Subject: Robotic lawn mower for large gardens

Hello,

We sell garden machines under our own brand and have them built under contract. Our dealers have nothing for owners of large lawns, so we need a robotic lawn mower for up to 3,000 m². It works inside our buried boundary wire and must cut the whole lawn twice a week, running at most 10 hours a day. It should stay at home when it rains. We plan 20,000 a year at a factory cost below 480 euros, with battery but without dock.

The cut is rotary at 2,400 rpm and at least 250 mm wide. Owners set its height by phone, at least from 25 to 50 mm. Slopes reach 35%. The electrics are 36 V, with a mean draw of 70 W and 2.5 hours on one charge. The mower lives outdoors and gets hosed down, so it needs IP56.

It must fit our garden shelter, which is 800 mm long, 600 wide and 350 high inside, and weigh at most 17 kg, because one person carries it by hand. It must also charge at our present dock. The dock's tongue is a wedge of 8° a side, 94 mm across its two side contact plates, which are centred 125 mm above the ground. It supplies 42 V and 3.2 A.

EN 50636-2-107 applies. The blades must stop within 2 seconds when someone presses stop or lifts the mower. It must notice contact from any side and turn away.

Owners change the blades without tools. Dealers do all other repairs with ordinary drivers. We will later sell a second version in other trim colours, and don't want to pay for new tooling for it.

Please send us a proposal.

Kind regards,
Product management, garden machines

**Design reasoning**

**What the lawn asks of drives and battery**

I choose a cut of 280 mm and 0.45 m/s. That is 0.28 × 0.45 = 0.126 m²/s, or about 450 m²/h. If half is lost to overlap and turning, a charge of 2.5 h covers about 570 m², so 3,000 m² takes 5.3 charges. The 36 V, 7 Ah pack holds 252 Wh. The 2.5 h take 70 × 2.5 = 175 Wh of it, or 4.9 Ah, which the dock's 3.2 A put back in at least 4.9 / 3.2 = 1.5 h. The lawn then takes some 21 h, or just over two working days.

At 14.9 kg on 35%, gravity pulls with 48 N, and rolling on grass adds about 15 N (a tenth of the weight). Each of two driven wheels of 121 mm radius needs 63 / 2 × 0.121 = 3.8 N m. A 42 mm brushless motor with a 58:1 planetary gearbox gives 5 N m rated and 10 peak, so one wheel can briefly push alone in a turn.

**Two wheels push and steer, the disc runs ahead of them**

A steered axle needs a steering motor and linkage, and can't turn on the spot at the dock. Two rear wheels driven at different speeds need only two casters in front. Two small discs would also give 250 mm of cut, but need a second motor and driver. The cost aim decides for one disc, driven directly by a 63 mm motor without a belt.

The drives reach inward to 20 mm from the centreline, so the cutter, whose opening in the chassis floor is 104 mm wide, can't sit between them. It stands 150 mm ahead. The casters swivel 103 mm to each side at x = 353, with 28 mm trail and 46 mm radius. They pass the cutter's guard by about 5 mm. The blade tips stay over 120 mm inside the mower's sides and about 200 mm inside its nose and tail.

**Blades that give way**

A rigid steel bar of 250 × 40 × 2 mm would carry about 26 J at 2,400 rpm into a stone or a foot. I use three hardened blades of 35 × 18 × 0.7 mm, swinging on pins at 115 mm radius. Each carries about 1.3 J and folds back. It pulls on its pin with 0.0026 kg × 0.1225 m × 251² = 20 N.

The pins stand in a carrier under the disc. Their tips enter the disc with 0.3 mm of play all round, so it backs them up in a hard blow. Three thumb screws release the carrier. They sit near the hub, 80 mm inside the pivots, so the carrier's rim relies on its dished shape and the pins.

On level ground the wheels take 15 N × 0.45 m/s at an assumed 60% efficiency, or about 11 W, the electronics an assumed 5 W, and the wheel brakes (see Stopping) an assumed 3 W to stay open. That leaves some 51 W, so the disc gets at most about 0.16 N m at 80% efficiency. The motor is rated for 0.35 N m.

**Raising the cutter without letting water in**

A fixed motor with a sliding shaft needs a seal that slides and spins at once. Instead the whole motor moves in a cup on two 8 mm rods, and an EPDM bellows that never spins closes the gap to the chassis. An 8 × 1.5 screw moves it 40 mm, from 20 to 60 mm of cut. Its lead angle of about 4° locks by itself, so the lift has no brake. A 2 W gear motor through 17 and 40 teeth gives 190 × 17/40 × 1.5 = 121 mm/min, which is 20 s for the full stroke.

**A hood that feels and carries**

A fixed shell with a touch strip would need about 2.2 m of strip, and would not notice lifting. I float the hood on four mounts. Each has a ball on a spring that bends 10 mm any way, and a plunger that rises 10 mm. A magnet under the roof shows a three-axis sensor where a bump comes from. Each plunger's magnet leaves a Hall switch when the hood rises.

The four lift springs pull back with about 26 N at full lift, and the hood weighs about 30 N. Together that is well under the mower's 146 N, so the hood rises before the mower leaves the ground when it is lifted straight up. Lifted by the nose alone, the mower tips up much more easily. I estimate its centre of mass 90 mm ahead of the axle and the hood's 165 mm, so the mower tips at 146 × 90/490 = 27 N. The hood turns about its rear mounts, 100 mm behind the axle. With four equal springs of 9 N it would need (30 × 265 + 18 × 365) / 590 = 25 N, which is too close. The two front mounts therefore have softer springs of 4 N, and the hood needs (30 × 265 + 8 × 365) / 590 = 18 N. The balance of hood and mower is still to be weighed and the margin to be tested; the hood may also rattle.

At full speed the mower carries ½ × 14.9 × 0.45² = 1.5 J. The bending springs take perhaps a quarter of that, and moulded stops take the rest. Two ultrasonic sensors in the front let it slow down first.

When the mower is carried by its rear edge, a 2 mm steel catch takes the chassis by a lug. With the full 146 N midway between its two screws, which are 76 mm apart, it sees at most (146 × 76/4) / (34 × 2²/6) = 122 MPa at rest, and 304 stainless yields at about 210. The plastic grip is the soft part: I estimate 11 mm of give, still to be tested.

**Stopping**

A flap 140 mm wide on top opens two switches in series. They cut the motors' supply without the controller, and relays then short the wheel motors and brake the disc through resistors. I estimate 1.7 s for the disc. Shorted wheel motors alone would let a stopped mower creep slowly down a steep slope. So each has a brake behind it, 30 mm long, which hangs on the same supply and closes without current. On 35% it must hold 48 / 2 × 0.121 / 58 = 0.05 N m at the motor. It is rated for 0.15, so one wheel can hold the mower alone, and the brake by itself puts at most 0.15 × 58 = 8.7 N m on the gearbox, which takes 10. While the wheel still turns, the shorted motor brakes too, but even with half the weight on it and a grip as large as that load, the tyre slips at 73 × 0.121 = 8.8 N m. The brakes cost money and some of the disc's power.

**Wheel shafts and bearings**

With half the weight on a wheel and a threefold shock, the load is 219 N, 36 mm outside the outer bearing. The bearings are 22 mm apart, so the outer one sees 219 × 58/22 = 580 N. A 6002 carries about 2,800 N static. The casters run on 608 bearings with spacers between their inner rings, so the bolts don't load the balls.

**Materials and moulds**

At 20,000 a year, moulds pay for nearly every large piece. Walls are mostly 3 mm with about 1° of draft.

- Most visible covers are ASA, which keeps its colour outdoors. Roof, rear cover, accent, badge and wheel rings are separate, so new colours need only new granulate.
- Bumper and lower frame are tough PP. The sealed housing is PP-GF30.
- The axle housings are PBT-GF30, which hardly swells when wet. Their bearing seats are moulded 0.08 mm undersize over 6 mm, which saves metal sleeves.
- Disc, carrier and motor cup are PA6-GF30 for strength.
- Caster arms, catch and blades are stamped, and the arms have nuts welded on.

Motors, battery, bearings, shaft seals, ultrasonic sensors and screws are bought.

**One lead to the hood**

Leads run along the tub, with slack loops to the moving cutter and the hood. None goes to the lid. One cable joins hood and chassis through a sealed M12 connector, plugged in from below. The hood's board is potted.

**Building and repair**

The tub takes the cutter and lift, bellows, wheel drives, battery and boards. The lid closes on a foam seal, 4 mm pressed to 2.7, with twelve screws. Then come guard, disc, blades, casters and wheels. The hood is built upside down, pressed onto its four balls, plugged in and secured by its catch. With its wheel off, a drive comes out sideways after four screws, but its plugs are inside, so the dealer must first take off hood and lid.

**Check against the brief**

- 3,000 m² twice a week: met on paper, 2 × 21 = 42 of the 70 h allowed; to be tested on lawns.
- Boundary wire: coils at the front of the chassis read it; to be tested.
- Rain: electrode pairs in two roof dimples; to be tested.
- Cost: not costed; parts and assembly must be priced against the 480 euros before release. One direct-driven disc and moulded bearing seats serve it; wheel brakes and a larger pack add to it.
- Cut: met, 280 mm where 250 are asked, 20 to 60 mm high where 25 to 50 are, with a motor rated for 2,400 rpm. Height by phone needs the radio and software tested.
- 35% slope: torque met, 3.8 of 5 N m; grip on wet grass to be tested.
- 36 V: met. 2.5 h at 70 W: met on paper. A 5 Ah pack would last 180/70 = 2.57 h when new only, and fall short with age. So the pack has 7 Ah, from twenty denser cells of 3.5 Ah, as drives, floor and boards hem its case in. With a fifth lost to age it still runs 252 × 0.8 / 70 = 2.9 h; a full charge lasts at least 7 / 3.2 = 2.2 h. The draw must stay within 70 W with the wheel brakes included, which is to be tested.
- IP56: to be tested.
- Size: met, about 700 × 530 × 293 mm in a shelter of 800 × 600 × 350. Mass: met, 14.9 kg as drawn, which is 2.1 kg under the limit.
- Dock: fit met, the contacts stand 94 mm apart, flare by the tongue's 8° a side, hang from 151 down to 107 mm above the ground, across the plates' centre at 125, and spring in about 3 mm further at their lower ends when free. Charging is to be tested.
- EN 50636-2-107, the 2 s stop and contact from any side: to be tested.
- Blades without tools: thumb screws allow it, but their locking patch must still turn by hand; to be tested.
- Dealer repairs with ordinary drivers: missed in part. The M12 nuts of main switch, hood socket and vent need a spanner, and work inside the chassis is slow. Lock nuts on the casters would need a spanner too, so the caster bolts turn into nuts welded to the arms, with thread lock. The swivel bolts go in from above and are 45 mm long, as 50 mm would end less than 2 mm from the tyres. The wheel shafts' circlips need pliers, so spare drives come with their shafts fitted. Question to the buyer: is a spanner allowed for the M12 nuts? If not, those three parts need flanges held by screws, which the model doesn't have.
- Second trim colour without tooling: met.

**Next steps**

1. Weigh hood and mower, and test the lift by the nose. The mower isn't released without that.
2. Settle the M12 nuts with the buyer, also before release.
3. Price parts and assembly against the 480 euros, also before release.

design.py (build123d, millimetres) builds the pieces and their assembly, and ends with product, the parts list, where each made piece names the folder of its shop programs. Its other words: bodies: what moves as one, the first standing still; joins: how the copies of a body hold; joints: a tree, each at 0 in the pose drawn; stops: copies that meet at the end of a range; loops: pins that close a linkage; couples: gears, screws, belts and cables; followers: pushed along until they touch; rolls: how it runs on the floor; springs: their two ends; cables: drawn only; order: each copy with the way it comes from, and how far; show: about six seconds of the product at work; along: threaded on before the wire is fixed; slings: cloth or cord fast to two bodies; yearly: how many are made in a year; spec: the ratings, loads, sizes and flows of such a product; drives: what moves each axis; unit: two parts of one bought reducer or screw. Part 1 of 4:

FILE: design.py
"""Robotic lawn mower for 3,000 m2. X points forward, Y to the left; the origin is on the ground under the rear axle."""

import math
from functools import cache

from build123d import *


WALL = 3
DRAFT = 1
CORNER_R, ROOT_R = WALL / 2, 1  # inside corners between walls, and the roots of ribs and bosses
SHUT_OFF = 3.5  # the lean of an edge along which one half of a mould shuts on the other
SEAM = 0.4  # between neighbouring covers
SIDES = (1, -1)
LAND, GRIP = 6, 0.08  # the length over which a moulded seat has no draft, and how much smaller it is than its bearing or pin
PILOT, CLEAR, BOSS = 4, 5.5, 10  # for P5 screws in plastic
LARGE_PILOT, LARGE_CLEAR, LARGE_BOSS = 4.8, 6.6, 12  # for P6 screws
SMALL_PILOT, SMALL_CLEAR, SMALL_BOSS = 2.4, 3.4, 7  # for P3 screws

# Top shell and rear cover. Rows: x, crown z, crease y and z, shoulder y and z, shoulder blend.
ROOF = [(5, 294, 182, 282, 238, 267, 14), (90, 289.5, 176, 276, 237, 252, 16), (160, 282, 169, 268, 235, 240, 16),
        (230, 272, 162, 258, 231, 231, 12), (285, 263, 155, 250, 220, 227.5, 6), (340, 253, 144, 242, 189, 227, 3),
        (400, 241, 125, 234, 150, 227, 3), (475, 225, 89, 224.5, 100, 224, 3)]
DECK = [(30, 280, 182, 279, 238, 268, 14), (-25, 278, 182, 276.5, 236, 264, 14), (-70, 273.5, 181, 270, 232, 254, 14),
        (-120, 264, 179, 258, 226, 238, 14), (-172, 248, 176, 242, 214, 220, 12), (-210, 233, 173, 227, 203, 204, 10)]
FLANK_LEAN = 2
SEAM_X = 18  # where the shell meets the rear cover
# Plans are half outlines from the rear to the nose: x, y, corner radius.
ROOF_PLAN = [(SEAM_X + 4, 0, 3000), (SEAM_X - 1, 270), (412, 270), (451, 111, 26), (464, 0, 640)]
TAIL_PLAN = [(-195, 0, 1200), (-182, 192, 35), (-100, 300), (60, 300)]
TAIL_KNEE, TAIL_LEAN = 214, 19
LIP_Z, LIP_FOOT_X, LIP_KNEE_X = 221, 221, 285
BADGE_X, BADGE_D, BADGE_SEAT_Z, BADGE_TILT = 349, 106, 248, 10.6
DIMPLE, DIMPLE_D, ELECTRODE_Z = (303, 150), 18, 244.5
ELECTRODE_D, ELECTRODE_PITCH = 2, 5  # two pins in each dimple, 1.6 apart at their heads, which one drop bridges
DECK_SEAM = (-135, 96, 2, 0.8)  # a groove behind the stop key: x, half length, width, depth

# Sensor band and light guides
BAND_PLAN = [(200, 232), (280, 222, 80), (447, 106, 26), (460, 0, 600)]
BAND_Z, BAND_FOOT_X, BAND_KNEE_X = 205, 239, 290
BAND_FLANGE, FLANGE_X = 31, 306
LENS_TOP, LENS_FOOT, LENS_FACET = 19, 8.5, (9, 3.5, 0.6)  # half widths; the sunk middle facet and its depth
SONAR_AT, SONAR_SPLAY, SLEEVE_D, SONAR_D = (450.7, 78, 189), 7, 21, 15.5
TOWER_AT, BAND_SCREW_AT, LENS_SCREW_X = (423, 95), (318, 167), 435
# Each light guide is lit along its nose, its flank and its leg
LED, LED_AT, FLANK_LED_L, FLANK_LED_AT, LEG_LED_L, LEG_LED_AT = (7, 56, 2.5), (444, 52), 150, 0.55, 60, (245, 162)

# Front bumper, accent and nose
BUMPER_PLAN = [(120, 263), (346, 242, 110), (483, 139, 40), (499, 0, 800)]
ACCENT_PLAN = [(120, 240), (340, 234, 90), (473, 131, 32), (490, 0, 800)]
SKIRT_Z, SKIRT_TOP, NOSE_TOP = 59, 131, 178  # at the arch; they close in toward the nose
RAMP_Y = (212, 144)  # where the top climbs from the skirt to the nose
SKIRT_TAPER, BEVEL = 0.6, 5
CHEEK_PLAN = [(280, 332), (434, 160, 45), (443, 0)]
CHEEK_Z, CHEEK_LEAN = 98, 32
LOWER_LIP_PLAN = [(330, 330), (490, 160, 62), (502, 0, 800)]
LOWER_LIP_Z, UPPER_LIP_Z, LIP_SLOPE = 82, 158, 21
PILLAR_PLAN = [(387, 148.3), (428, 144, 20), (473, 114, 35), (476, 0)]
PILLAR_Z, NOSE_DECK_Z, MOUTH_Y = 88, 154, 59
ACCENT_T, ACCENT_END_X = 2.5, 212
NOSE_SCREW, ACCENT_SCREW_AT, TAIL_SCREW_AT = (471, 70, 162), (457, 92), (326, 220, 112)
FOOT_AT = (171, 238)

# Frame: wheel arches and rear bumper. Arches: reach ahead of the axle, rise, reach behind it.
FRAME_PLAN = [(-206, 0, 1500), (-200, 206, 35), (-168, 243, 12), (-90, 262, 250), (60, 264, 900), (170, 260)]
ARCH_Z, ARCH_Y = 125, 238
ARCH, ARCH_EDGE, ARCH_OPENING = (153, 142, 186), (151, 135, 168), (140, 126, 145)
EDGE_LEAN = 3  # of the upright edges of the wheel openings and the rear panel, on which their moulds shut
FRAME_Z, LEDGE_Z, GRIP_Z, GRIP_Y = 62, 158, 105, 150
WELL_Y, SHELF_Z = 183, 250  # inner wall and shelf of a wheel well
SHELL_SCREWS = [(48, 193, SHELF_Z), (118, 196, 238)]
COVER_SCREWS = [(-5, 193, SHELF_Z), (-52, 193, SHELF_Z), (-142, 195, 225)]
PANEL_Y, PANEL_TOP, PANEL_X, PANEL_SCREW_AT = 159, 204, -192, (-174, 100)
# When the mower is carried, a steel plate under the frame takes the chassis by a lug of the tub
LUG_X, LUG_Y, LUG_Z, CATCH_SCREW, CATCH_T = -178, 14, 150, (-178, 38), 2
CATCH_PLAN = [(-192, 24, 8), (-186, 46, 5), (-170, 46, 5), (-158, 24, 8)]
# The carrying grip is a beam between the wheel wells: a flange under the ledge, and zigzag ribs on each side of the hand
GRIP_FLANGE_T, GRIP_RIB_T, GRIP_RIBS, GRIP_RIB_Y = 3.5, 1.8, 7, (45, 174)
GRIP_RIB_STAGGER = 3  # ribs meet the rear wall apart, so that it doesn't sink

# Stop key
KEY_REAR_X, KEY_Y, KEY_Z = -126, 70, 287
KEY_TOP = [(12, KEY_Z), (-55, 277.5), (-135, 258.5)]
KEY_PIVOT, KEY_TRAVEL = (-106, 256), 2.5
CARRIER_Z, CARRIER_FLOOR, KEY_SPRING_X, KEY_SPRING_Z = 245, 247.5, -30, 272
CARRIER_SCREWS, CARRIER_FOOT, KEY_PIN = [(0, 86), (-66, 86)], (-13, 0, 240), (4, 14)
# Two sealed switches under the key. Each opens 0.8 into its travel, and the key stops on its carrier before they bottom
SWITCH, SWITCH_AT, SWITCH_PIN, SWITCH_TRAVEL, SWITCH_PRESS = (13.3, 5.3, 7), (4, 14), (1.8, 2.2), 2.1, 1.65

# Wheels
AXLE_Z = 121  # also the radius over the cleats
TREAD_R, RIM_R, TYRE_LIP_R = 114, 107, 101.5
WHEEL_Y, WHEEL_W, CLEATS = 209, 45, 20  # inner face, width, cleats in each row
RING_R = (94, 101)
WINDOW, WINDOW_RAMP = [(22, 3.5, 1.5), (63, 18, 9), (77, 9.5, 1.5)], 10  # radius, half width, corner radius at the floor; how far the outer end slopes out
WINDOWS, WEB_Y = 5, 34  # the web's outer face, from the inner face
CASTER_AT, CASTER_TRAIL, CASTER_R, CASTER_W = (353, 103), 28, 46, 36
CASTER_GROOVES = (4.5, 1, 0.6)  # from the middle, width, depth
COVER_FACE = [(0, 46), (25, 46), (27, 45), (70, 47), (RING_R[0], 42.5)]  # radius, height over the wheel's inner face
RING_Z, HOOK_R, BARB = 41, 93.8, 0.8
GATE_ROOM = 0.7  # a rebate round the cover's rim takes the mark of the ring's gate, however the ring is turned

MOUNTS = [(265, 112), (-100, 116)]
POCKET_D, POCKET_Z, POCKET_MOUTH_R, HOOD_LIFT, HOOD_SWAY = 24, 154, 0.8, 10, 10
PLUNGER_D, SPIGOT_D, SPIGOT_H, CAP_SCREW_X = 14, 12.3, 7, 22  # the bending springs' end coils open to grip the spigots
BEND_SPRING_Z, BALL_Z, BALL_D = (191, 219), 241, 14
SOCKET_D, SOCKET_Z, SOCKET_H = 19, 234, 16
SOCKET_PLATE_T, SOCKET_PLATE_HOLE, SOCKET_SCREW_X = 2, 16, 19
CAP_RING, CAP_GROOVE = (26, 1.5), (2.05, 1.15)  # O-ring; its groove's width and depth
MAGNET, MAGNET_SEAT_D = (10, 3), 10.1  # all with the south pole down
BUMP_MAGNET_AT = (132, 0, 241.5)  # under the roof, near the middle of the mounts, where a bump from any side moves it
# Springs: wire, outside diameter, active coils, free length
LIFT_SPRING, BEND_SPRING, KEY_SPRING = (1.1, 19, 4, 27), (3, 18, 5, 28.3), (0.9, 12, 6, 31)
FRONT_LIFT_SPRING = (1, 19, 6, 27)  # softer, so that the hood rises before the mower tips when it is lifted by the nose

# Docking contacts and hood module
FUNNEL_X, FUNNEL_ANGLE = 394, 8
CONTACT_AT, FUNNEL_RIB_X = (424, 40), 446
CONTACT_T, CONTACT_W, CONTACT_H, CONTACT_TAB, CONTACT_REACH, CONTACT_BEND_R = 0.8, 26, 44, 8, 8, 2.4
SPADE, RECEPTACLE = (6.3, 9), (7.6, 14, 3.2)  # a tab 6.3 x 0.8 to DIN 46244 on each contact, and what is pushed onto it
TRAY_Z, TRAY_WALL, POTTING_Z = (161, 178), 2, 176
CONTACT_PIP_X = 8.5  # keeps a contact from turning about its screw

# Combs that pinch the cables
WIRE_D, WIRE_PITCH, PINCH = 2.5, 4.5, 0.2
ROOF_COMBS, FLANK_COMBS = [(275, 60, 247), (170, 60, 264)], [(35, 146, 268), (-110, 150, 246)]
HOOD_CABLE_D, HOOD_CABLE_COMB = 6, (368, -10, 216)
TOWER_COMB, TOWER_SLOTS = (79, 204), {"hood": (59, 5), "bump": (51.5, 2.5), "cutter": (-53, 5), "sensor": (-60.5, 3)}  # x and z; y and the cable's diameter

# Sealed chassis
TUB = [(-140, -150, 40), (305, -150, 40), (305, 150, 40), (-140, 150, 40)]
RIM_Z, GROOVE_Z, GROOVE_W, SEAL, TONGUE_Z = 164, 160, 5, 4, 162.7
LOW_FLOOR_Z, HIGH_FLOOR_Z = 82, 122
FLOOR = [(-160, 108), (-128, 108, 8), (-95, LOW_FLOOR_Z, 12), (38, LOW_FLOOR_Z, 6), (46, HIGH_FLOOR_Z, 3), (320, HIGH_FLOOR_Z)]
RIM_SCREWS = [(-155, 60), (-80, 165), (70, 165), (160, 165), (245, 165), (320, 45)]
LID_Z, HUMP_Z = 178, 234
HUMP = [(-125, -82, 25), (222, -82, 25), (222, 82, 25), (-125, 82, 25)]
VENT_AT, PANEL_HOLE = (195, 40), 12.3
HOOD_SOCKET_AT, MAIN_SWITCH_AT = (0, 139), (88, 132)  # y and z, in the tub's front and rear wall
SPEAKER_AT, SPEAKER_D, SPEAKER_EAR = (85, 112), 40, (25, 7)  # ears: radius, depth
SPEAKER_Z, SPEAKER_RING = HIGH_FLOOR_Z + WALL + 1.6, (35, 2)  # it faces down, so that it drains; its rim squeezes an O-ring against the floor
LIFT_SENSOR, LIFT_SENSOR_Z, LIFT_SENSOR_SPAN = (11, 25.5, 3), 145, 9.5  # under each rear mount
BATTERY, BATTERY_AT = (76, 190, 48), (-66, 0, 96)
BATTERY_PAD, BATTERY_PAD_Y, BATTERY_GAP = (50, 20, 3), 80, 2  # foam, squeezed between the pack and its cover
BATTERY_SCREWS, BATTERY_POST_Z = [(-82, 110), (-48, 110)], 109

# Boards: size, centre of the underside, and the screws' distance from the edges
BOARD_T, BOARD_MARGIN = 1.6, 4.5
MAIN_BOARD, MAIN_BOARD_AT = (56, 130), (-88, 0, 157)
POWER_BOARD, POWER_BOARD_AT, POWER_SPAN = (90, 196), (-12, 0, 155), 65.5
BUMP_BOARD, BUMP_BOARD_AT = (32, 54), (BUMP_MAGNET_AT[0], 0, 222)
SENSOR_BOARD, SENSOR_BOARD_AT = (36, 240), (265, 0, 146)
HOOD_BOARD, HOOD_BOARD_AT = (40, 110), (417, 0, 170)
TRAY_SCREW_AT = (HOOD_BOARD_AT[0], 64)
# Sockets, about the centre of their board
POWER_SOCKETS = {"battery": (-38, 45), "switch": (-27, 66), "main": (-39, -38), "left": (12, 91), "right": (12, -91), "cutter": (38, 0), "lift": (39, -36), "hood": (-38, -3)}
MAIN_SOCKETS = {"power": (22, 14), "bump": (-22, -8), "sensor": (22, -38), "speaker": (-22, 32), "left": (22, 45), "right": (-22, -41)}
HOOD_SOCKETS = {"chassis": (-12, 0), "rear": (-12, 14.5), "dock": (-13, -14), "stop": (2, 29), "left": (-12, 29), "right": (-12, -29), "left rain": (-13, 41), "right rain": (-13, -41)}
BUMP_SOCKET, SENSOR_SOCKET = (0, 21), (-11, -60)

# Wheel drives. Heights are measured outward from the pad on the tub's side.
PAD_Y, PAD_BORE, PAD_SCREW = 164, 59, 26.5
AXLE_FLANGE, AXLE_BEARINGS, AXLE_SEAL = 4, (5, 27), 38.5
AXLE_BEARING, LIP_SEAL = (15, 32, 9), (20, 34, 7)  # 6002; radial shaft seal
GEARBOX_D, GEARBOX_L, GEARBOX_FLANGE_D, GEARBOX_SCREW_R, GEAR_RATIO = 42, 52, 57, 24.5, 58
DRIVE_MOTOR_L, BRAKE_L, DRIVE_END, HUB_END, HUB_Z = 62, 30, (14, 10, 15), (15, 12, 24.9), (2, 27)  # ends: diameter, across flats, length

# Casters
CASTER_BEARING, CASTER_BOSS_D = (8, 22, 7), 28.4  # 608
CASTER_HUB_R, CASTER_RIDGE, TYRE_STRETCH = 28, 1, 0.8
ARM_T, ARM_Z, ARM_W, ARM_BEND_R, SHORT_SPACER, SPACER_TUBE = 3, 98, 28, 3.5, 7, (12, 1.8)
CASTER_SHOULDERS, CASTER_FLOAT = 14, 0.5  # between a pair's shoulders; the second bearing stands off its own, so that the bolt does not load the balls
LONG_SPACER = CASTER_SHOULDERS + CASTER_FLOAT
WELD_NUT = (8, 14, 6.5)  # on the caster arms: thread, across flats, height

# Cutter and its lift, drawn at the greatest cutting height
CUTTER_AT, CUT_Z, CUT_STROKE, CUT_R = (150, 0), 60, 40, 140
BLADE, BLADE_PIVOT_R, BLADE_HOLE, BLADE_BEVEL, BLADES = (35, 18, 0.7), 115, 6.8, 20, 3
DISC_R, DISC_Z, HUB_SCREW_R = 125, 76, 19
# The blades lie on the pins of a carrier that comes off without tools. The pins enter the disc, and three thumb screws hold the carrier.
BLADE_CARRIER_T, THUMB_SCREW_R, THUMB_SCREW, INSERT, BLADE_SWEEP_D = 2.5, 35, (5, 12, 20, 4), (6, 8), 57  # screw: thread, length, head and its height
GUARD_MOUTH, GUARD_RIBS = (126, 8), range(-105, 106, 30)  # half width, and height over the blades, at which the grass comes in
CUP_R, CUP_Z, OPENING_R, GUARD_SCREW_R, CLAMP_R = 48, (92, 182), 52, 37.5, 76
CUP_REBATE = 1.5  # takes the lip of the bellows
MOTOR_D, MOTOR_L, MOTOR_SCREW_R, MOTOR_PILOT, PAD_T, PAD_GAP = 63, 55, 22, 26.3, 2, 1.6
COLLAR_D, COLLAR_HOLE = 8.6, 9  # screws that pass through rubber tighten on collars
ROD_AT, ROD, LEAD_AT, LEAD_PITCH = (95, 30), (8, 90), (85, 0), 1.5
TOWER_Z, TOWER_Y, TOWER_FRONT, TOWER_SCREWS = (140, 210), 46, 105, [(58, 58), (100, 58)]
MODULE, PINION_TEETH, GEAR_TEETH, GEAR_Z = 1, 17, 40, (220, 226)
LIFT_MOTOR_AT = (LEAD_AT[0] - MODULE * (PINION_TEETH + GEAR_TEETH) / 2, 0)


def tan(degrees):
    return math.tan(math.radians(degrees))


def polar(r, degrees, centre=(0, 0)):
    return centre[0] + r * math.cos(math.radians(degrees)), centre[1] + r * math.sin(math.radians(degrees))


def pairs(*spots):
    """Each spot on the left and on the right."""
    return [(p[0], s * p[1], *p[2:]) for p in spots for s in SIDES]


def whole(half):
    """A symmetric outline from its left half."""
    return [*half, *((p[0], -p[1], *p[2:]) for p in reversed(half) if p[1])]


def outline(corners, inset=0, on=Plane.XY):
    """A flat face through corners (u, v, radius), drawn in by inset."""
    if sum(a[0] * b[1] - a[1] * b[0] for a, b in zip(corners, [*corners[1:], corners[0]])) < 0:
        corners = corners[::-1]
    spots, runs = [Vector(p[0], p[1]) for p in corners], []
    for k, spot in enumerate(spots):
        come, go = (spot - spots[k - 1]).normalized(), (spots[(k + 1) % len(spots)] - spot).normalized()
        turn = math.atan2(come.cross(go).Z, come.dot(go))
        inward = Vector(-(come + go).Y, (come + go).X).normalized()
        spot, hand = spot + inward * (inset / math.cos(turn / 2)), math.copysign(1, turn)
        r = corners[k][2] - inset * hand if len(corners[k]) > 2 and corners[k][2] else 0
        reach = max(r, 0) * math.tan(abs(turn) / 2)
        runs.append([spot - come * reach, spot + inward * (hand * r * (1 / math.cos(turn / 2) - 1)), spot + go * reach] if r > 0 else [spot])
    edges = []
    for run, following in zip(runs, runs[1:] + runs[:1]):
        if len(run) > 1:
            edges.append(Edge.make_three_point_arc(*run))
        edges.append(Edge.make_line(run[-1], following[0]))
    return on * Face(Wire(edges))


def rect(x0, x1, y0, y1, r=0):
    return [(x0, y0, r), (x1, y0, r), (x1, y1, r), (x0, y1, r)]


def prism(corners, z0, z1, draft=DRAFT, inset=0, at=None, on=Plane.XY):
    """The outline, true to size at height at (z0), from z0 to z1; it narrows toward z1 by the draft."""
    inset -= abs(z0 - (z0 if at is None else at)) * tan(draft)
    if draft < 0:
        return prism(corners, z1, z0, -draft, inset + abs(z1 - z0) * tan(draft), None, on)
    way = math.copysign(1, z1 - z0)
    face, run = outline([(p[0], way * p[1], *p[2:]) for p in corners], inset), (0, 0, abs(z1 - z0))
    solid = Solid.extrude_taper(face, run, draft) if draft else Solid.extrude(face, run)
    return solid.moved(Plane(on.offset(z0).origin, on.x_dir, on.z_dir * way).location)


def block(x0, x1, y0, y1, z0, z1):
    return prism(rect(x0, x1, y0, y1), z0, z1, 0)


def across(corners, y0=-320, y1=320, inset=0):
    """A side outline (x, z), run across the mower."""
    return prism(corners, -y0, -y1, 0, inset, on=Plane.XZ)


def peg(at, d, z0, z1, draft=0, on=Plane.XY):
    """A round of diameter d at z0 that grows toward z1 by the draft."""
    base = Plane(on.from_local_coords((at[0], at[1], z0)), x_dir=on.x_dir, z_dir=on.z_dir * math.copysign(1, z1 - z0))
    length = abs(z1 - z0)
    return Solid.make_cone(d / 2, d / 2 + length * tan(draft), length, base) if draft else Solid.make_cylinder(d / 2, length, base)


def cored(at, d, mouth, floor, on=Plane.XY):
    """A moulded hole that has the diameter d a little way in from its mouth."""
    return peg(at, d + 0.14, mouth - math.copysign(1, floor - mouth), floor, -0.6, on)


def turned(corners, at=(0, 0)):
    """A section (r, z, radius) revolved about the upright through at."""
    return Solid.revolve(outline(corners, on=Plane.XZ), 360, Axis.Z).translate((at[0], at[1], 0))


def slot(at, width, toward, z0, z1, length=20, on=Plane.XY):
    """A screw slot that is open in the direction toward (degrees)."""
    r = width / 2
    corners = [(-r, -r, 0.9 * r), (length, -r - length * tan(SHUT_OFF)), (length, r + length * tan(SHUT_OFF)), (-r, r, 0.9 * r)]
    return prism(corners, z0, z1, 0, on=Plane(on.location * Pos(at[0], at[1]) * Rot(0, 0, toward)))


def ring_of(solid, count, first=0, at=(0, 0)):
    return [solid.rotate(Axis((*at, 0), (0, 0, 1)), first + 360 * k / count) for k in range(count)]


def twins(*solids):
    """Each solid and its mirror image on the other side."""
    return [*solids, *(s.mirror(Plane.XZ) for s in solids)]


def inside_corners(part):
    """The edges at which two faces meet in a sharp inside corner."""
    sides = {}
    for face in part.faces():
        for edge in face.edges().filter_by(lambda edge: edge.length > 0.2):
            normal = face.normal_at(edge @ 0.5)
            sides.setdefault(edge, []).append((normal, normal.cross(edge % 0.5)))
    return ShapeList(edge for edge, (one_side, *other) in sides.items() if other and one_side[1].dot(other[0][0]) > 0.5)


def between(rows, x):
    """The row at x, on curves through the given rows that never overshoot."""
    rows = sorted(rows)
    rates = [[(v - u) / (b[0] - a[0]) for u, v in zip(a, b)] for a, b in zip(rows, rows[1:])]
    slopes = [rates[0], *([2 * p * q / (p + q) if p * q > 0 else 0 for p, q in zip(a, b)] for a, b in zip(rates, rates[1:])), rates[-1]]
    k = min(max(sum(r[0] <= x for r in rows) - 1, 0), len(rows) - 2)
    h = rows[k + 1][0] - rows[k][0]
    t = (x - rows[k][0]) / h
    return [(1 + 2 * t) * (1 - t) ** 2 * a + t * (1 - t) ** 2 * h * p + t * t * (3 - 2 * t) * b + t * t * (t - 1) * h * q
            for a, b, p, q in zip(rows[k], rows[k + 1], slopes[k], slopes[k + 1])]


def hood_section(rows, x, wall):
    """Crown, creases, sloping sides, shoulders and flanks at x."""
    _, crown, crease_y, crease_z, y, z, blend = between(rows, x)
    y -= wall * math.hypot(1, (between(rows, x + 1)[4] - between(rows, x - 1)[4]) / 2)
    crown, crease_z, z, crease_y = crown - wall, crease_z - wall, z - wall, crease_y - wall / 3
    foot = SKIRT_TOP - 30 - wall
    crease, shoulder, heel = Vector(x, crease_y, crease_z), Vector(x, y, z), Vector(x, y + (z - foot) * tan(FLANK_LEAN), foot)
    blend -= wall / 2
    belly = (crease + shoulder) / 2 + Vector(0, 0, (y - crease_y) / 20)
    above, below = shoulder + (belly - shoulder).normalized() * blend, shoulder + (heel - shoulder).normalized() * blend
    left = [(crease, belly, above), (above, shoulder, below), (below, heel)]
    flip = lambda p: Vector(p.X, -p.Y, p.Z)
    runs = [(flip(crease), Vector(x, 0, 2 * crown - crease_z), crease), *left, (heel, flip(heel)), *([flip(p) for p in run[::-1]] for run in left[::-1])]
    return Wire([Edge.make_bezier(*run) for run in runs])


def hood_loft(rows, wall=0, stations=15):
    x0, x1 = rows[0][0], rows[-1][0]
    return Solid.make_loft([hood_section(rows, x0 + (x1 - x0) * k / (stations - 1), wall) for k in range(stations)])


def arch_wire(arch, y, grow=0, foot=30, lean=DRAFT):
    """Two quarter ellipses on splayed legs, seen from the side."""
    ahead, rise, behind = (v + grow for v in arch)
    spot = lambda x, z: Vector(x, y, z)
    top, pull, splay = ARCH_Z + rise, 0.56, tan(lean)
    front, rear = spot(ahead, ARCH_Z), spot(-behind, ARCH_Z)
    toe, heel = spot(ahead + (ARCH_Z - foot) * splay, foot), spot(-behind - (ARCH_Z - foot) * splay, foot)
    runs = [(toe, front), (front, spot(ahead - pull * rise * splay, ARCH_Z + pull * rise), spot(pull * ahead, top), spot(0, top)),
            (spot(0, top), spot(-pull * behind, top), spot(pull * rise * splay - behind, ARCH_Z + pull * rise), rear), (rear, heel), (heel, toe)]
    return Wire([Edge.make_bezier(*run) if len(run) > 2 else Edge.make_line(*run) for run in runs])


def arch_tunnel(arch, grow=0, y0=-310, y1=310, foot=30, lean=DRAFT):
    return Solid.extrude(Face(arch_wire(arch, y0, grow, foot, lean)), (0, y1 - y0, 0))


def ramp(drop=0, foot=SKIRT_Z):
    """All that lies under the bumper's top, which climbs from the skirts to the nose; drop draws it in."""
    half = [(315, foot), (315, SKIRT_TOP), (RAMP_Y[0], SKIRT_TOP, 45), (RAMP_Y[1], NOSE_TOP, 22)]
    corners = [*half, *((-p[0], *p[1:]) for p in reversed(half))]
    return prism(corners, 100, 560, SKIRT_TAPER, drop, at=ARCH[0], on=Plane.YZ)


def lip_line(foot_x, knee_x, z, radius):
    """The side outline of all that lies ahead of and under an edge of the light guide."""
    run = (knee_x - foot_x) / (z - SKIRT_TOP)
    return [(foot_x - run * 60, SKIRT_TOP - 60), (knee_x, z, radius), (520, z), (520, SKIRT_TOP - 60)]


SHELL_EDGE = lip_line(LIP_FOOT_X, LIP_KNEE_X, LIP_Z, 28)
BAND_EDGE = lip_line(BAND_FOOT_X, BAND_KNEE_X, BAND_Z, 50)


def board_holes(size, span=None):
    """Screw holes near a board's corners, about its centre."""
    return [(i * (size[0] / 2 - BOARD_MARGIN), k * (span or size[1] / 2 - BOARD_MARGIN)) for i in SIDES for k in SIDES]


def board_screws(size, at, span=None):
    return [(at[0] + x, at[1] + y) for x, y in board_holes(size, span)]


# Fore and aft, the hood's sway ends on the caster bosses and on the tub's rear screw bosses.
REAR_STOP_X, FRONT_STOP_X = RIM_SCREWS[0][0] - LARGE_BOSS / 2, CASTER_AT[0] + CASTER_BOSS_D / 2
SENSOR_SPAN = 84
POWER_HOLES = board_holes(POWER_BOARD) + board_holes(POWER_BOARD, POWER_SPAN)
MAIN_BOARD_SCREWS, POWER_BOARD_SCREWS = board_screws(MAIN_BOARD, MAIN_BOARD_AT), [(POWER_BOARD_AT[0] + x, y) for x, y in POWER_HOLES]
BUMP_BOARD_SCREWS, HOOD_BOARD_SCREWS = board_screws(BUMP_BOARD, BUMP_BOARD_AT), board_screws(HOOD_BOARD, HOOD_BOARD_AT)
SENSOR_BOARD_SCREWS = board_screws(SENSOR_BOARD, SENSOR_BOARD_AT, SENSOR_SPAN)
SPEAKER_SCREWS = [polar(SPEAKER_EAR[0], angle, SPEAKER_AT) for angle in (0, 180)]
LIFT_SENSOR_SCREWS = [(x, y + s * LIFT_SENSOR_SPAN) for x, y in pairs(MOUNTS[1]) for s in SIDES]
ELECTRODES = [(x + s * ELECTRODE_PITCH / 2, y) for x, y in pairs(DIMPLE) for s in SIDES]
CATCH_Z = LUG_Z - HOOD_LIFT
THUMB_SCREWS = [polar(THUMB_SCREW_R, 360 * k / BLADES) for k in range(BLADES)]
CLAMP_SCREWS = [polar(CLAMP_R, 30 + 60 * k, CUTTER_AT) for k in range(6)]
GUARD_SCREWS = [polar(GUARD_SCREW_R, 120 * k, CUTTER_AT) for k in range(3)]
MOTOR_SCREWS = [polar(MOTOR_SCREW_R, 45 + 90 * k) for k in range(4)]
HUB_SCREWS = [polar(HUB_SCREW_R, 60 + 120 * k) for k in range(3)]
PAD_SCREWS = [(i * PAD_SCREW, k * PAD_SCREW) for i in SIDES for k in SIDES]
GEARBOX_SCREWS = [polar(GEARBOX_SCREW_R, 90 * k) for k in range(4)]
CAP_SCREWS = [(x + s * CAP_SCREW_X, y) for x, y in pairs(*MOUNTS) for s in SIDES]
SOCKET_SCREWS = [(x + s * SOCKET_SCREW_X, y) for x, y in pairs(*MOUNTS) for s in SIDES]
NUT_SCREWS = LIFT_MOTOR_SCREWS = [(0, 8.5), (0, -8.5)]
BEARING_SCREWS = pairs((LEAD_AT[0], 11.2))
# On each side of the tub: X up, Z outward along the axle
PADS = [Plane((0, s * PAD_Y, AXLE_Z), (0, 0, 1), (0, s, 0)) for s in SIDES]
TUB_DRAFT = 1.5
# On the tub's front and rear wall: X to the left, Z outward
SOCKET_SEAT, SWITCH_SEAT = (Plane((x - s * (GROOVE_Z - z) * tan(TUB_DRAFT), y, z), (0, 1, 0), (s, 0, -tan(TUB_DRAFT)))
                            for x, s, (y, z) in ((TUB[1][0], 1, HOOD_SOCKET_AT), (TUB[0][0], -1, MAIN_SWITCH_AT)))


# ---- Hood. A large cover is its outer form less the room behind it; the mould's halves are cut from the same two bodies.

def hanging_boss(at, top=300):
    """A screw boss that hangs from a cover down to at (x, y, z), cored to the cover's wall."""
    return peg(at, BOSS - 1, at[2], top, 0.6).cut(cored(at, PILOT, at[2], top + 1))


def socket_seat(at):
    """The tube that takes a hood mount's rubber socket, and the bosses for the plate that shuts it in."""
    tube = peg(at, SOCKET_D + 4, SOCKET_Z, 300, 0.6).cut(peg(at, SOCKET_D, SOCKET_Z - 1, SOCKET_Z + SOCKET_H, -0.6), peg(at, SOCKET_D - 3, SOCKET_Z, 301, -0.6))
    return [tube, *(hanging_boss((at[0] + s * SOCKET_SCREW_X, at[1], SOCKET_Z)) for s in SIDES)]


def magnet_tube(at):
    """Hangs from the roof, with a magnet's seat in its end at (x, y, z)."""
    return peg(at, MAGNET_SEAT_D + 2.7, at[2], 300, 0.6).cut(peg(at, MAGNET_SEAT_D, at[2] + MAGNET[1], at[2] - 1, 0.6), peg(at, MAGNET[0] - 0.6, at[2], 301, -0.6))


def comb(at, leads, d=WIRE_D):
    """A rib that hangs from a cover, with a slot for each of the leads that run through at (x, y, z)."""
    x, y, z = at
    lanes, gap = [y + (k - (leads - 1) / 2) * WIRE_PITCH for k in range(leads)], (d - PINCH) / 2
    rib = prism(rect(x - 0.8, x + 0.8, lanes[0] - 1.3 * d, lanes[-1] + 1.3 * d), z - d - 1.5, 300, -0.6)
    return rib.cut(*(prism(rect(x - 3, x + 3, v - gap, v + gap), z - d - 2, z + 0.6 * d, 0.6, at=z) for v in lanes))


BADGE_SEAT = Plane(Pos(BADGE_X, 0, BADGE_SEAT_Z) * Rot(0, BADGE_TILT, 0))


def badge_pocket(grow=0, sink=0):
    return peg((BADGE_X, 0), BADGE_D + 2 * grow, 220, 280, DRAFT).split(BADGE_SEAT.offset(-sink))


def top_shell_edges():
    """All that lies under the shell's lip, its arches and its rear wall, which has a gate for the stop key."""
    half = [(236, 200), (226, 262), (180, 275), (KEY_Y + 7, 276), (KEY_Y + 5, KEY_Z)]
    return [across(SHELL_EDGE), arch_tunnel(ARCH, SEAM), prism([*half, *((-y, z) for y, z in reversed(half))], -40, SEAM_X + 9, 0, on=Plane.YZ)]


@cache
def top_shell_bodies():
    with BuildPart() as form:
        add(hood_loft(ROOF))
        add(prism(whole(ROOF_PLAN), 90, 310, at=LIP_Z), mode=Mode.INTERSECT)
        add(badge_pocket(), mode=Mode.SUBTRACT)
        add(prism(rect(BADGE_X, BADGE_X + BADGE_D / 2 + 20, -0.8, 0.8), -0.2, 10, -12, on=BADGE_SEAT), mode=Mode.SUBTRACT)  # drain
        add([turned([(0, ELECTRODE_Z), (4.6, ELECTRODE_Z), (DIMPLE_D, ELECTRODE_Z + 8), (0, ELECTRODE_Z + 8)], at) for at in pairs(DIMPLE)], mode=Mode.SUBTRACT)
    with BuildPart() as room:
        add(hood_loft(ROOF, WALL))
        add(prism(whole(ROOF_PLAN), 80, 310, inset=WALL, at=LIP_Z), mode=Mode.INTERSECT)
        add(peg((BADGE_X, 0), BADGE_D + 7, 220, 280, 8).split(BADGE_SEAT.offset(-2.5)), mode=Mode.SUBTRACT)
        add([peg(at, 10.5, ELECTRODE_Z - 4, 260, 55) for at in pairs(DIMPLE)], mode=Mode.SUBTRACT)
        add([*top_shell_edges(), block(0, 300, -280, 280, 60, SKIRT_TOP + SEAM)])
        lugs = [(*at, BAND_Z + WALL) for at in [*pairs(TOWER_AT, BAND_SCREW_AT), (LENS_SCREW_X, 0)]]
        add([hanging_boss(at) for at in lugs + pairs(*SHELL_SCREWS)], mode=Mode.SUBTRACT)
        add([solid for at in pairs(MOUNTS[0]) for solid in socket_seat(at)], mode=Mode.SUBTRACT)
        add([*(comb(at, 4) for at in ROOF_COMBS), comb(FLANK_COMBS[0], 2), comb(HOOD_CABLE_COMB, 1, HOOD_CABLE_D)], mode=Mode.SUBTRACT)
        add(magnet_tube(BUMP_MAGNET_AT), mode=Mode.SUBTRACT)
        add([peg(at, ELECTRODE_D, 230, 260) for at in ELECTRODES])
    return form.part, room.part


def hollowed(form, room):
    with BuildPart() as piece:
        add(form)
        add(room, mode=Mode.SUBTRACT)
    return piece.part


def make_top_shell():
    return hollowed(*top_shell_bodies())


def make_badge():
    with BuildPart() as badge:
        add(badge_pocket(-SEAM))
        add(hood_loft(ROOF), mode=Mode.INTERSECT)
    return badge.part


def tail_body(inset):
    """The rear cover's back: upright under its knee, leaning in above."""
    rows = ((90 - inset, -(TAIL_KNEE - 90) * tan(DRAFT)), (TAIL_KNEE, 0), (300, (300 - TAIL_KNEE) * tan(TAIL_LEAN)))
    return Solid.make_loft([outline(whole(TAIL_PLAN), inset + lean, Plane.XY.offset(z)).outer_wire() for z, lean in rows], ruled=True)


def panel_window(grow=0):
    return prism(rect(-260, -150, -PANEL_Y - grow, PANEL_Y + grow), 140, PANEL_TOP + grow, EDGE_LEAN, at=PANEL_TOP)


def rear_cover_edges():
    return [arch_tunnel(ARCH, SEAM), panel_window(SEAM)]


@cache
def rear_cover_bodies():
    with BuildPart() as form:
        add(hood_loft(DECK, stations=9))
        add(tail_body(0), mode=Mode.INTERSECT)
        x, half, width, depth = DECK_SEAM
        add(prism(rect(x - width / 2, x + width / 2, -half, half), 250, 270, -DRAFT).cut(hood_loft(DECK, stations=9).translate((0, 0, -depth))), mode=Mode.SUBTRACT)
    with BuildPart() as room:
        add(hood_loft(DECK, WALL, 9))
        add(tail_body(WALL), mode=Mode.INTERSECT)
        fillet(room.edges(Select.NEW).filter_by_position(Axis.Z, TAIL_KNEE + 20, 300), 2 * CORNER_R)
        add([*rear_cover_edges(), block(-220, -100, -280, 280, 60, LEDGE_Z + SEAM)])
        add(prism(whole(ROOF_PLAN), 80, 310, inset=-SEAM, at=LIP_Z))
        add(prism(rect(KEY_REAR_X - 1, 60, -KEY_Y - 5, KEY_Y + 5, 8), 240, 300, at=270))
        lugs = [*COVER_SCREWS, (*PANEL_SCREW_AT, PANEL_TOP), *((*at, CARRIER_FLOOR) for at in CARRIER_SCREWS)]
        add([*(hanging_boss(at) for at in pairs(*lugs)), *(solid for at in pairs(MOUNTS[1]) for solid in socket_seat(at))], mode=Mode.SUBTRACT)
        fillet(room.edges(Select.NEW).filter_by(lambda edge: edge.is_closed and edge.length > 25 and edge.center().Z > SOCKET_Z and edge.geom_type != GeomType.CIRCLE), 0.8)
        add(comb(FLANK_COMBS[1], 2), mode=Mode.SUBTRACT)
    return form.part, room.part


def make_rear_cover():
    return hollowed(*rear_cover_bodies())


def frame_body(inset):
    arches = [arch_wire(arch, y, -inset, 30 - inset) for arch, y in ((ARCH_EDGE, -266), (ARCH, -ARCH_Y), (ARCH, ARCH_Y), (ARCH_EDGE, 266))]
    with BuildPart() as body:
        add(Solid.make_loft(arches, ruled=True))
        add(across([(-220, 30 - inset), (-150, 30 - inset), (-150, LEDGE_Z - inset), (-198, LEDGE_Z - inset, 8 - inset), (-220, LEDGE_Z - 18 - inset)], -265, 265))
        add(prism(whole(FRAME_PLAN), 35 - inset, 280, inset=inset, at=FRAME_Z), mode=Mode.INTERSECT)
        add(prism(rect(-120, 120, -205, 205), SHELF_Z - inset, 280, -10, -inset), mode=Mode.SUBTRACT)
    return body.part


def tower(at, foot):
    """A hollow cone that carries a screw's seat up to at (x, y, z): its outside and its room."""
    return peg(at, 17, at[2], foot, 2), peg(at, 11.5, at[2] - WALL, foot - 20, 2).fuse(peg(at, CLEAR, at[2] - 5, at[2] + 1))


FOOT_Z = SKIRT_Z + WALL + 0.2  # the frame's feet stand on the bumper's flange
LEDGE_X = REAR_STOP_X - HOOD_SWAY
LUG_NOTCH = rect(LUG_X - HOOD_SWAY - 1, REAR_STOP_X, -LUG_Y - HOOD_SWAY - 2, LUG_Y + HOOD_SWAY + 2, 4)


def frame_edges():
    """The openings for the chassis, the wheels and the hand that carries the mower, and all that lies under the frame's lower edge."""
    return [prism(rect(LEDGE_X, 260, -WELL_Y + 0.5, WELL_Y - 0.5, 5), 30, LEDGE_Z + 1, SHUT_OFF, at=LEDGE_Z),
            *twins(arch_tunnel(ARCH_OPENING, 0, 215, 310, 25, EDGE_LEAN)),
            prism([(-GRIP_Y - 20, 25), (GRIP_Y + 20, 25), (GRIP_Y, GRIP_Z, 20), (-GRIP_Y, GRIP_Z, 20)], -260, -168, 0, on=Plane.YZ),  # carrying grip
            across([(-268, 20), (240, 20), (240, FOOT_Z), (158, FOOT_Z), (157, SKIRT_Z), (0, SKIRT_Z), (-140, FRAME_Z + 10), (-152, FRAME_Z, 10), (-192, FRAME_Z, 20), (-268, FRAME_Z + 60)])]


def grip_rib(start, end):
    """Hangs from the frame's ledge, from a spot in the rear wall to one in the flange."""
    run = Vector(end) - Vector(start)
    return prism(rect(-WALL, run.length, -GRIP_RIB_T / 2, GRIP_RIB_T / 2), GRIP_Z - 1, LEDGE_Z - 1, -0.6, at=CATCH_Z, on=Plane(start, run, (0, 0, 1)))


def grip_beam():
    """The flange along the ledge's edge and round the lug's notch, and the ribs that slope up to it from the grip's edge."""
    wall, back, end = FRAME_PLAN[1][0] - 1, LEDGE_X - GRIP_FLANGE_T, WELL_Y + WALL - 0.5
    flange = prism(whole([(back, end, 8), (LEDGE_X + 8, end)]), CATCH_Z, LEDGE_Z - 1, -0.6)
    ys = [GRIP_RIB_Y[0] + k * (GRIP_RIB_Y[1] - GRIP_RIB_Y[0]) / GRIP_RIBS for k in range(GRIP_RIBS + 1)]
    runs = [(ys[k + 1] - GRIP_RIB_STAGGER, ys[k]) if k % 2 else (ys[k] + GRIP_RIB_STAGGER, ys[k + 1]) for k in range(GRIP_RIBS)]
    slope = across([(wall - 9, GRIP_Z), (wall + 6, GRIP_Z), (back, CATCH_Z), (LEDGE_X, CATCH_Z), (LEDGE_X, LEDGE_Z), (wall - 9, LEDGE_Z)])
    return [flange, prism(LUG_NOTCH, CATCH_Z, LEDGE_Z - 1, -0.6, -WALL), *twins(*(grip_rib((wall, a), (back + 1, b)) & slope for a, b in runs))]


@cache
def frame_bodies():
    towers = [tower(at, 190) for at in pairs(SHELL_SCREWS[-1], COVER_SCREWS[-1])]
    with BuildPart() as form:
        add(frame_body(0))
        add([t[0] for t in towers])
        add(twins(peg(FOOT_AT, BOSS, FOOT_Z + 17, 35, 0.6), prism(rect(148, FOOT_AT[0], FOOT_AT[1] - 1.6, FOOT_AT[1] + 1.6), 35, FOOT_Z + 16, 0.6)))
        add(prism(rect(-200, 200, -WELL_Y, WELL_Y), LEDGE_Z, 290, -DRAFT), mode=Mode.SUBTRACT)
    with BuildPart() as room:
        add(frame_body(WALL))
        add(prism(rect(-200, 200, -WELL_Y - WALL, WELL_Y + WALL), LEDGE_Z - WALL, 290, -DRAFT), mode=Mode.SUBTRACT)
        add([t[1] for t in towers])
        add([peg(at, CLEAR, 240, 260) for at in pairs(SHELL_SCREWS[0], *COVER_SCREWS[:2])])
        add(grip_beam(), mode=Mode.SUBTRACT)
        add(frame_edges())
        add([cored(at, PILOT, FOOT_Z, FOOT_Z + 14) for at in pairs(FOOT_AT)])
        # a notch for the tub's lug, and the bosses of the catch, tied to the rear wall
        x, y = CATCH_SCREW
        add(prism(LUG_NOTCH, CATCH_Z - 1, LEDGE_Z + 1, at=LEDGE_Z))
        boss = peg((x, y), BOSS, CATCH_Z, LEDGE_Z - 1, 0.6).fuse(prism(rect(-210, x, y - 0.9, y + 0.9), CATCH_Z, LEDGE_Z - 1, -0.6))
        add(twins(boss.cut(cored((x, y), PILOT, CATCH_Z, LEDGE_Z - WALL + 0.5))), mode=Mode.SUBTRACT)
    return form.part, room.part


def make_frame():
    return hollowed(*frame_bodies())


def make_hood_catch():
    with BuildPart() as catch:
        extrude(outline(whole(CATCH_PLAN)), CATCH_T, dir=(0, 0, 1))
        add([peg(at, CLEAR, -1, CATCH_T + 1) for at in pairs(CATCH_SCREW)], mode=Mode.SUBTRACT)
    return catch.part


def bumper_bevels(inset):
    """A body whose slopes bevel the bumper's upper and lower edge."""
    path = Wire(outline(whole(BUMPER_PLAN), inset).edges().sort_by(lambda e: e.center().X)[1:])
    spots = [path.position_at(k / 60) for k in range(61)]
    inward = [Vector(0, 0, 1).cross(path.tangent_at(k / 100)) for k in range(61)]
    inward = inward if inward[30].X < 0 else [-v for v in inward]
    crest = ramp()
    top = [max(p.Z for p, _ in crest.find_intersection_points(Axis(spot + way * (BEVEL - inset), (0, 0, 1)))) for spot, way in zip(spots, inward)]
    rails = [(BEVEL + 3, [SKIRT_Z - 4 + inset] * 61), (-4, [SKIRT_Z + 11 + inset] * 61),
             (-4, [z - 10 - inset * 0.9 for z in top]), (BEVEL + 3, [z + 3 - inset * 0.9 for z in top]), (BEVEL + 3, [210] * 61)]
    wires = []
    for depth, heights in rails:
        line = [spot + way * depth + Vector(0, 0, z) for spot, way, z in zip(spots, inward, heights)]
        wires.append(Wire([Edge.make_spline(line, parameters=list(range(61))), Edge.make_line(line[-1], line[0])]))
    return Solid.make_loft(wires, ruled=True)


@cache
def bumper_body(inset):
    """Skirts and nose, with the scoop between its two lips."""
    lean, rise = tan(CHEEK_LEAN), inset / math.cos(math.radians(LIP_SLOPE))
    cheek = outline(whole(CHEEK_PLAN), inset * 1.15, Plane.XY.offset(CHEEK_Z)).translate((-20 * lean, 0, -20))
    with BuildPart() as scoop:
        add(block(385, 520, -222, 222, LOWER_LIP_Z - rise - 3, UPPER_LIP_Z + rise + 3))
        add(Solid.extrude(cheek, (110 * lean, 0, 110)), mode=Mode.SUBTRACT)
        for plan, z, way, height in ((LOWER_LIP_PLAN, LOWER_LIP_Z - rise, 1, 23), (BUMPER_PLAN, UPPER_LIP_Z + rise, -1, 14)):
            slopes = [outline(whole(plan), k / tan(LIP_SLOPE), Plane.XY.offset(z + way * k)).outer_wire() for k in (-16, height)]
            add(Solid.make_loft(slopes, ruled=True), mode=Mode.SUBTRACT)
    with BuildPart() as body:
        add(prism(whole(BUMPER_PLAN), 40, 200, 0, inset))
        add(ramp(inset), mode=Mode.INTERSECT)
        add(bumper_bevels(inset), mode=Mode.INTERSECT)
        add(scoop.part, mode=Mode.SUBTRACT)
    return body.part


BUMPER_END_X = ARCH[0] + 1.6


def bumper_edges():
    """The opening between the bumper's lower flanges, and the slots in them for the frame's feet."""
    slots = [slot(at, CLEAR, 180, 50, 70, 30) & across([(130, SKIRT_Z - 4), (180, SKIRT_Z - 0.5), (180, 75), (130, 75)]) for at in pairs(FOOT_AT)]
    return [prism(whole([(100, FOOT_AT[1] - 2), (342, FOOT_AT[1] - 17, 60), *ACCENT_PLAN[2:]]), 0, 72, 0, 2), *slots]


@cache
def bumper_bodies():
    x, y, z = TAIL_SCREW_AT
    with BuildPart() as room:
        add(bumper_body(WALL))
        add(prism(whole(ACCENT_PLAN), 110, 200, 0, -SEAM).cut(ramp(WALL + 2)))
        add(bumper_edges())
        add(prism(whole(PILLAR_PLAN), 70, UPPER_LIP_Z, 0, -1))
        add(block(90, BUMPER_END_X, -280, 280, 40, 200))
        tab = prism(rect(y - 9, 250, z - WALL, z), 400, x - 9, 0.6, 0.02, at=x, on=Plane.YZ).cut(slot((x, y), CLEAR, 180, z - 5, z + 5))
        pin = peg(NOSE_SCREW[1:], BOSS - 1, NOSE_SCREW[0], 500, 0.6, Plane.YZ).cut(cored(NOSE_SCREW[1:], PILOT, NOSE_SCREW[0], 501, Plane.YZ))
        add(twins(tab, pin), mode=Mode.SUBTRACT)
    return bumper_body(0), room.part


def make_front_bumper():
    return hollowed(*bumper_bodies())

@cache
def accent_bodies():
    with BuildPart() as room:
        add(ramp(ACCENT_T, 30))
        add([hanging_boss(at, 190) for at in pairs((*ACCENT_SCREW_AT, NOSE_DECK_Z), TAIL_SCREW_AT)], mode=Mode.SUBTRACT)
        rib = prism(whole(ACCENT_PLAN), SKIRT_TOP - 15, 140, -0.6, 2).cut(prism(whole(ACCENT_PLAN), SKIRT_TOP - 16, 141, 0.6, 3.6))
        add(twins(rib & prism(rect(200, TAIL_SCREW_AT[0] + 12, 200, 250), SKIRT_TOP - 16, 141, -DRAFT)), mode=Mode.SUBTRACT)  # stiffens each tail
        add([prism(whole(BAND_PLAN), 200, 80, DRAFT, 5.5), block(90, ACCENT_END_X, -280, 280, 20, 200)])
    with BuildPart() as form:
        add(prism(whole(ACCENT_PLAN), 90, 200, 0))
        add(ramp(0, 30), mode=Mode.INTERSECT)
    return form.part, room.part


def make_accent():
    return hollowed(*accent_bodies())


def band_wall(inset=0, top=230):
    return prism(whole(BAND_PLAN), 100 - inset, top, inset=inset, at=BAND_Z)


def flange_room(z, r=0):
    """The room behind the band or a light guide, which leaves a flange whose underside is at z and meets the wall with the radius r."""
    with BuildPart() as room:
        add(band_wall(WALL))
        add(block(FLANGE_X, 500, -250, 250, z, 240), mode=Mode.SUBTRACT)
        if r:
            fillet(room.edges().filter_by_position(Axis.Z, z - 1, z + 1).filter_by_position(Axis.X, FLANGE_X + 1, 500), r)
        add(band_wall(BAND_FLANGE))
    return room.part


@cache
def band_bodies():
    with BuildPart() as form:
        add(band_wall())
        add(across(BAND_EDGE), mode=Mode.INTERSECT)
    with BuildPart() as room:
        add([flange_room(BAND_Z - WALL, ROOT_R), ramp(-SEAM, 30)])
        add([peg(at, CLEAR, 195, 210) for at in [*pairs(TOWER_AT, BAND_SCREW_AT), (LENS_SCREW_X, 0)]])
    return form.part, room.part


SONAR_SEATS = [Plane((SONAR_AT[0], s * SONAR_AT[1], SONAR_AT[2]), (0, 0, 1), (*polar(1, s * SONAR_SPLAY), 0)) for s in SIDES]


def make_sensor_band():
    with BuildPart() as band:
        add(hollowed(*band_bodies()))
        add([peg((0, 0), SLEEVE_D, -WALL - 1, 1, 0, seat) for seat in SONAR_SEATS], mode=Mode.SUBTRACT)
    return band.part


def lens_wedge(grow=0, top=LENS_TOP, foot=LENS_FOOT):
    slope = (top - foot) / (LIP_Z - BAND_Z)
    half = [(foot - 8 * slope, BAND_Z - 8), (top + 8 * slope, LIP_Z + 8)]
    return prism([*half, *((-y, z) for y, z in reversed(half))], 380, 510, 0, -grow, on=Plane.YZ)


def lens_room(wall):
    """The room over the flange of a light guide or the centre lens; its corner is rounded, but for the short stretch at the lens."""
    square = prism(whole(BAND_PLAN), BAND_Z + WALL, 240, -DRAFT, wall)
    with BuildPart() as room:
        add(square)
        fillet(room.edges().group_by(Axis.Z)[0].filter_by_position(Axis.X, BAND_PLAN[0][0] + 10, 500), ROOT_R)
        add(square & block(400, 500, -LENS_TOP - 1, LENS_TOP + 1, 200, 250))
    return room.part


@cache
def light_guide_bodies():
    over_flange = across([(FLANGE_X, BAND_Z + WALL), (520, BAND_Z + WALL), (520, 250), (FLANGE_X - 3, 250)])
    with BuildPart() as form:
        add(band_wall())
        add(across(SHELL_EDGE, inset=SEAM), mode=Mode.INTERSECT)
        add(prism(rect(150, 520, 0, 300), 90, 240, SHUT_OFF), mode=Mode.INTERSECT)
        add(lens_wedge(SEAM), mode=Mode.SUBTRACT)
        add(lens_room(WALL + 0.5) & over_flange, mode=Mode.SUBTRACT)
    with BuildPart() as room:
        add([flange_room(BAND_Z - 1).cut(over_flange), across(BAND_EDGE), ramp(-SEAM, 30)])
        add([peg(at, CLEAR, 195, 215) for at in (TOWER_AT, BAND_SCREW_AT)])
    return form.part, room.part


def make_left_light_guide():
    return hollowed(*light_guide_bodies())


def make_right_light_guide():
    with BuildPart() as guide:
        add(make_left_light_guide().mirror(Plane.XZ))
    return guide.part


def make_centre_lens():
    with BuildPart() as lens:
        add(prism(whole(BAND_PLAN), BAND_Z, LIP_Z - SEAM))
        add(lens_room(WALL), mode=Mode.SUBTRACT)
        add(lens_wedge(), mode=Mode.INTERSECT)
        add(lens_wedge(0, *LENS_FACET[:2]).cut(band_wall(LENS_FACET[2])), mode=Mode.SUBTRACT)
        add([block(370, LENS_SCREW_X - 8, -30, 30, 200, 230), peg((LENS_SCREW_X, 0), CLEAR, 200, 210)], mode=Mode.SUBTRACT)
    return lens.part


CONTACT_SEATS = [Pos(CONTACT_AT[0], s * CONTACT_AT[1], NOSE_DECK_Z - WALL) * Rot(0, 0, 90 - s * 90 + s * FUNNEL_ANGLE) for s in SIDES]


def funnel(grow):
    back = MOUTH_Y - (PILLAR_PLAN[-1][0] - FUNNEL_X) * tan(FUNNEL_ANGLE)
    return whole([(FUNNEL_X - grow, back + grow, 4 + grow), (490, MOUTH_Y + 14 * tan(FUNNEL_ANGLE) + grow * 1.15)])


def nose_frame_edges():
    """All that lies behind the pillars and under the deck; it clears the casters with the hood pushed back."""
    deck, back = NOSE_DECK_Z - WALL, FUNNEL_X - 5.5
    side = [(330, PILLAR_Z - 5), (418, PILLAR_Z - 5), (406, 2 * CASTER_R + 5), (FUNNEL_X, deck), (330, deck)]
    return [*twins(across(side, CASTER_AT[1], 200)), block(330, back, -CASTER_AT[1], CASTER_AT[1], PILLAR_Z - 5, deck)]


@cache
def nose_frame_bodies():
    """The docking funnel between its two pillars; its deck carries the hood module and ties the nose to the shell."""
    towers = [tower((*at, BAND_Z - WALL), NOSE_DECK_Z - 1) for at in pairs(TOWER_AT)]
    x, y, z = NOSE_SCREW
    with BuildPart() as form:
        add(prism(whole(PILLAR_PLAN), 70, NOSE_DECK_Z, at=PILLAR_Z))
        add([t[0] for t in towers])
        add(twins(prism(rect(FRONT_STOP_X + HOOD_SWAY, PILLAR_PLAN[0][0] + 5, CASTER_AT[1] - 12, CASTER_AT[1] + 12, 3), NOSE_DECK_Z, 70, -DRAFT)))
        fillet(inside_corners(form.part), CORNER_R)
        add(twins(prism(rect(x - WALL, x, y - 8, y + 8), NOSE_DECK_Z - 1, z + 5, 0.5, at=z)))
        add([peg(at, SMALL_BOSS - 1, TRAY_Z[0], NOSE_DECK_Z - 1, 0.6) for at in pairs(TRAY_SCREW_AT)])
        add(twins(*(prism(rect(u - 1, u + 1, 44, 54), NOSE_DECK_Z - 1, TRAY_Z[0]) for u, _ in HOOD_BOARD_SCREWS[::2])))  # the tray's feet
        add([peg(at, SMALL_BOSS - 1, NOSE_DECK_Z + 6, NOSE_DECK_Z - 1, DRAFT) for at in pairs(CONTACT_AT)])
        fillet(inside_corners(form.part), ROOT_R)
        add(twins(slot((y, z), CLEAR, 90, x - 5, x + 5, on=Plane.YZ), cored(TRAY_SCREW_AT, SMALL_PILOT, TRAY_Z[0], NOSE_DECK_Z)), mode=Mode.SUBTRACT)
    with BuildPart() as room:
        add(prism(whole([(365, 150.6), *PILLAR_PLAN[1:]]), 60, NOSE_DECK_Z - WALL, inset=WALL, at=PILLAR_Z))
        add(prism(funnel(2.2), 50, NOSE_DECK_Z, -0.5, at=None, inset=-0.3), mode=Mode.SUBTRACT)
        add(prism(funnel(0), 60, NOSE_DECK_Z - WALL, 0.5, at=PILLAR_Z))
        fillet([*room.edges().filter_by(Axis.Z, tolerance=2).filter_by_position(Axis.X, x - 3, x + 3), *room.edges().group_by(Axis.Z)[-1]], CORNER_R)
        add([block(360, 500, -170, 170, 50, PILLAR_Z), *(t[1] for t in towers)])
        add(nose_frame_edges())
        add([seat * peg((s * CONTACT_PIP_X, 0), SMALL_CLEAR - 0.2, 1, -1.5, -DRAFT) for seat, s in zip(CONTACT_SEATS, SIDES)], mode=Mode.SUBTRACT)
        add([peg(at, d, 145, 163) for spot, d in ((ACCENT_SCREW_AT, CLEAR), (CONTACT_AT, SMALL_PILOT)) for at in pairs(spot)])
        add([seat * prism(rect(-6, 6, -CONTACT_TAB - 28, -CONTACT_TAB, 2), -1, WALL + 1) for seat in CONTACT_SEATS])  # a window for each contact's plug and lead
        side = MOUTH_Y - (PILLAR_PLAN[-1][0] - FUNNEL_RIB_X) * tan(FUNNEL_ANGLE)
        ribs = [outline(rect(FUNNEL_RIB_X - t, FUNNEL_RIB_X + t, side - reach, side + 1), on=Plane.XY.offset(level)).outer_wire() for t, reach, level in ((0.7, 1.5, PILLAR_Z + 14), (1.3, 4.5, NOSE_DECK_Z - 1))]
        add(twins(Solid.make_loft(ribs, ruled=True)), mode=Mode.SUBTRACT)  # they lead the dock's tongue past the contacts' edges
        fillet(room.edges(Select.NEW), 0.5)
    return form.part, room.part


def make_nose_frame():
    return hollowed(*nose_frame_bodies())


TRAY_PLAN = whole([(HOOD_BOARD_AT[0] + s * (HOOD_BOARD[0] / 2 + 3.5), HOOD_BOARD[1] / 2 + 3.5, 4) for s in SIDES])


def tray_room(top):
    """The room in the hood module's tray, round the posts of its board."""
    floor = TRAY_Z[0] + TRAY_WALL
    with BuildPart() as room:
        add(prism(TRAY_PLAN, floor, top, -DRAFT, TRAY_WALL))
        add([peg(at, SMALL_BOSS - 1, HOOD_BOARD_AT[2], floor - 1, 0.6) for at in HOOD_BOARD_SCREWS], mode=Mode.SUBTRACT)
        fillet(room.edges().group_by(Axis.Z)[0], TRAY_WALL / 2)
    return room.part


def make_module_tray():
    """The hood board is potted in it, up to the collars of its sealed sockets."""
    (x, y), (z, top) = TRAY_SCREW_AT, TRAY_Z
    with BuildPart() as tray:
        add(prism(TRAY_PLAN, z, top, 0.6, -0.6))
        add(prism(rect(x - 5, x + 5, -y - 5, y + 5, 4), z, z + TRAY_WALL, 0))
        fillet(inside_corners(tray.part), TRAY_WALL / 2)
        add(tray_room(top + 1), mode=Mode.SUBTRACT)
        add([cored(at, SMALL_PILOT, HOOD_BOARD_AT[2], z + TRAY_WALL) for at in HOOD_BOARD_SCREWS], mode=Mode.SUBTRACT)
        add([peg(at, SMALL_CLEAR, z - 1, z + 3) for at in pairs(TRAY_SCREW_AT)], mode=Mode.SUBTRACT)
    return tray.part


def make_potting():
    z = HOOD_BOARD_AT[2]
    with BuildPart() as resin:
        add(tray_room(POTTING_Z))
        add(Pos(*HOOD_BOARD_AT) * plate(*HOOD_BOARD, BOARD_T, 2), mode=Mode.SUBTRACT)
        add([peg(at, 5.8, z + 1, z + BOARD_T + 2.5) for at in HOOD_BOARD_SCREWS], mode=Mode.SUBTRACT)
    return resin.part


def spade():
    """The tab's outline, with its lead-in."""
    half, end = SPADE[0] / 2, -CONTACT_TAB - SPADE[1]
    return [(-half, -CONTACT_TAB), (-half, end + 1), (-half + 1, end), (half - 1, end), (half, end + 1), (half, -CONTACT_TAB)]
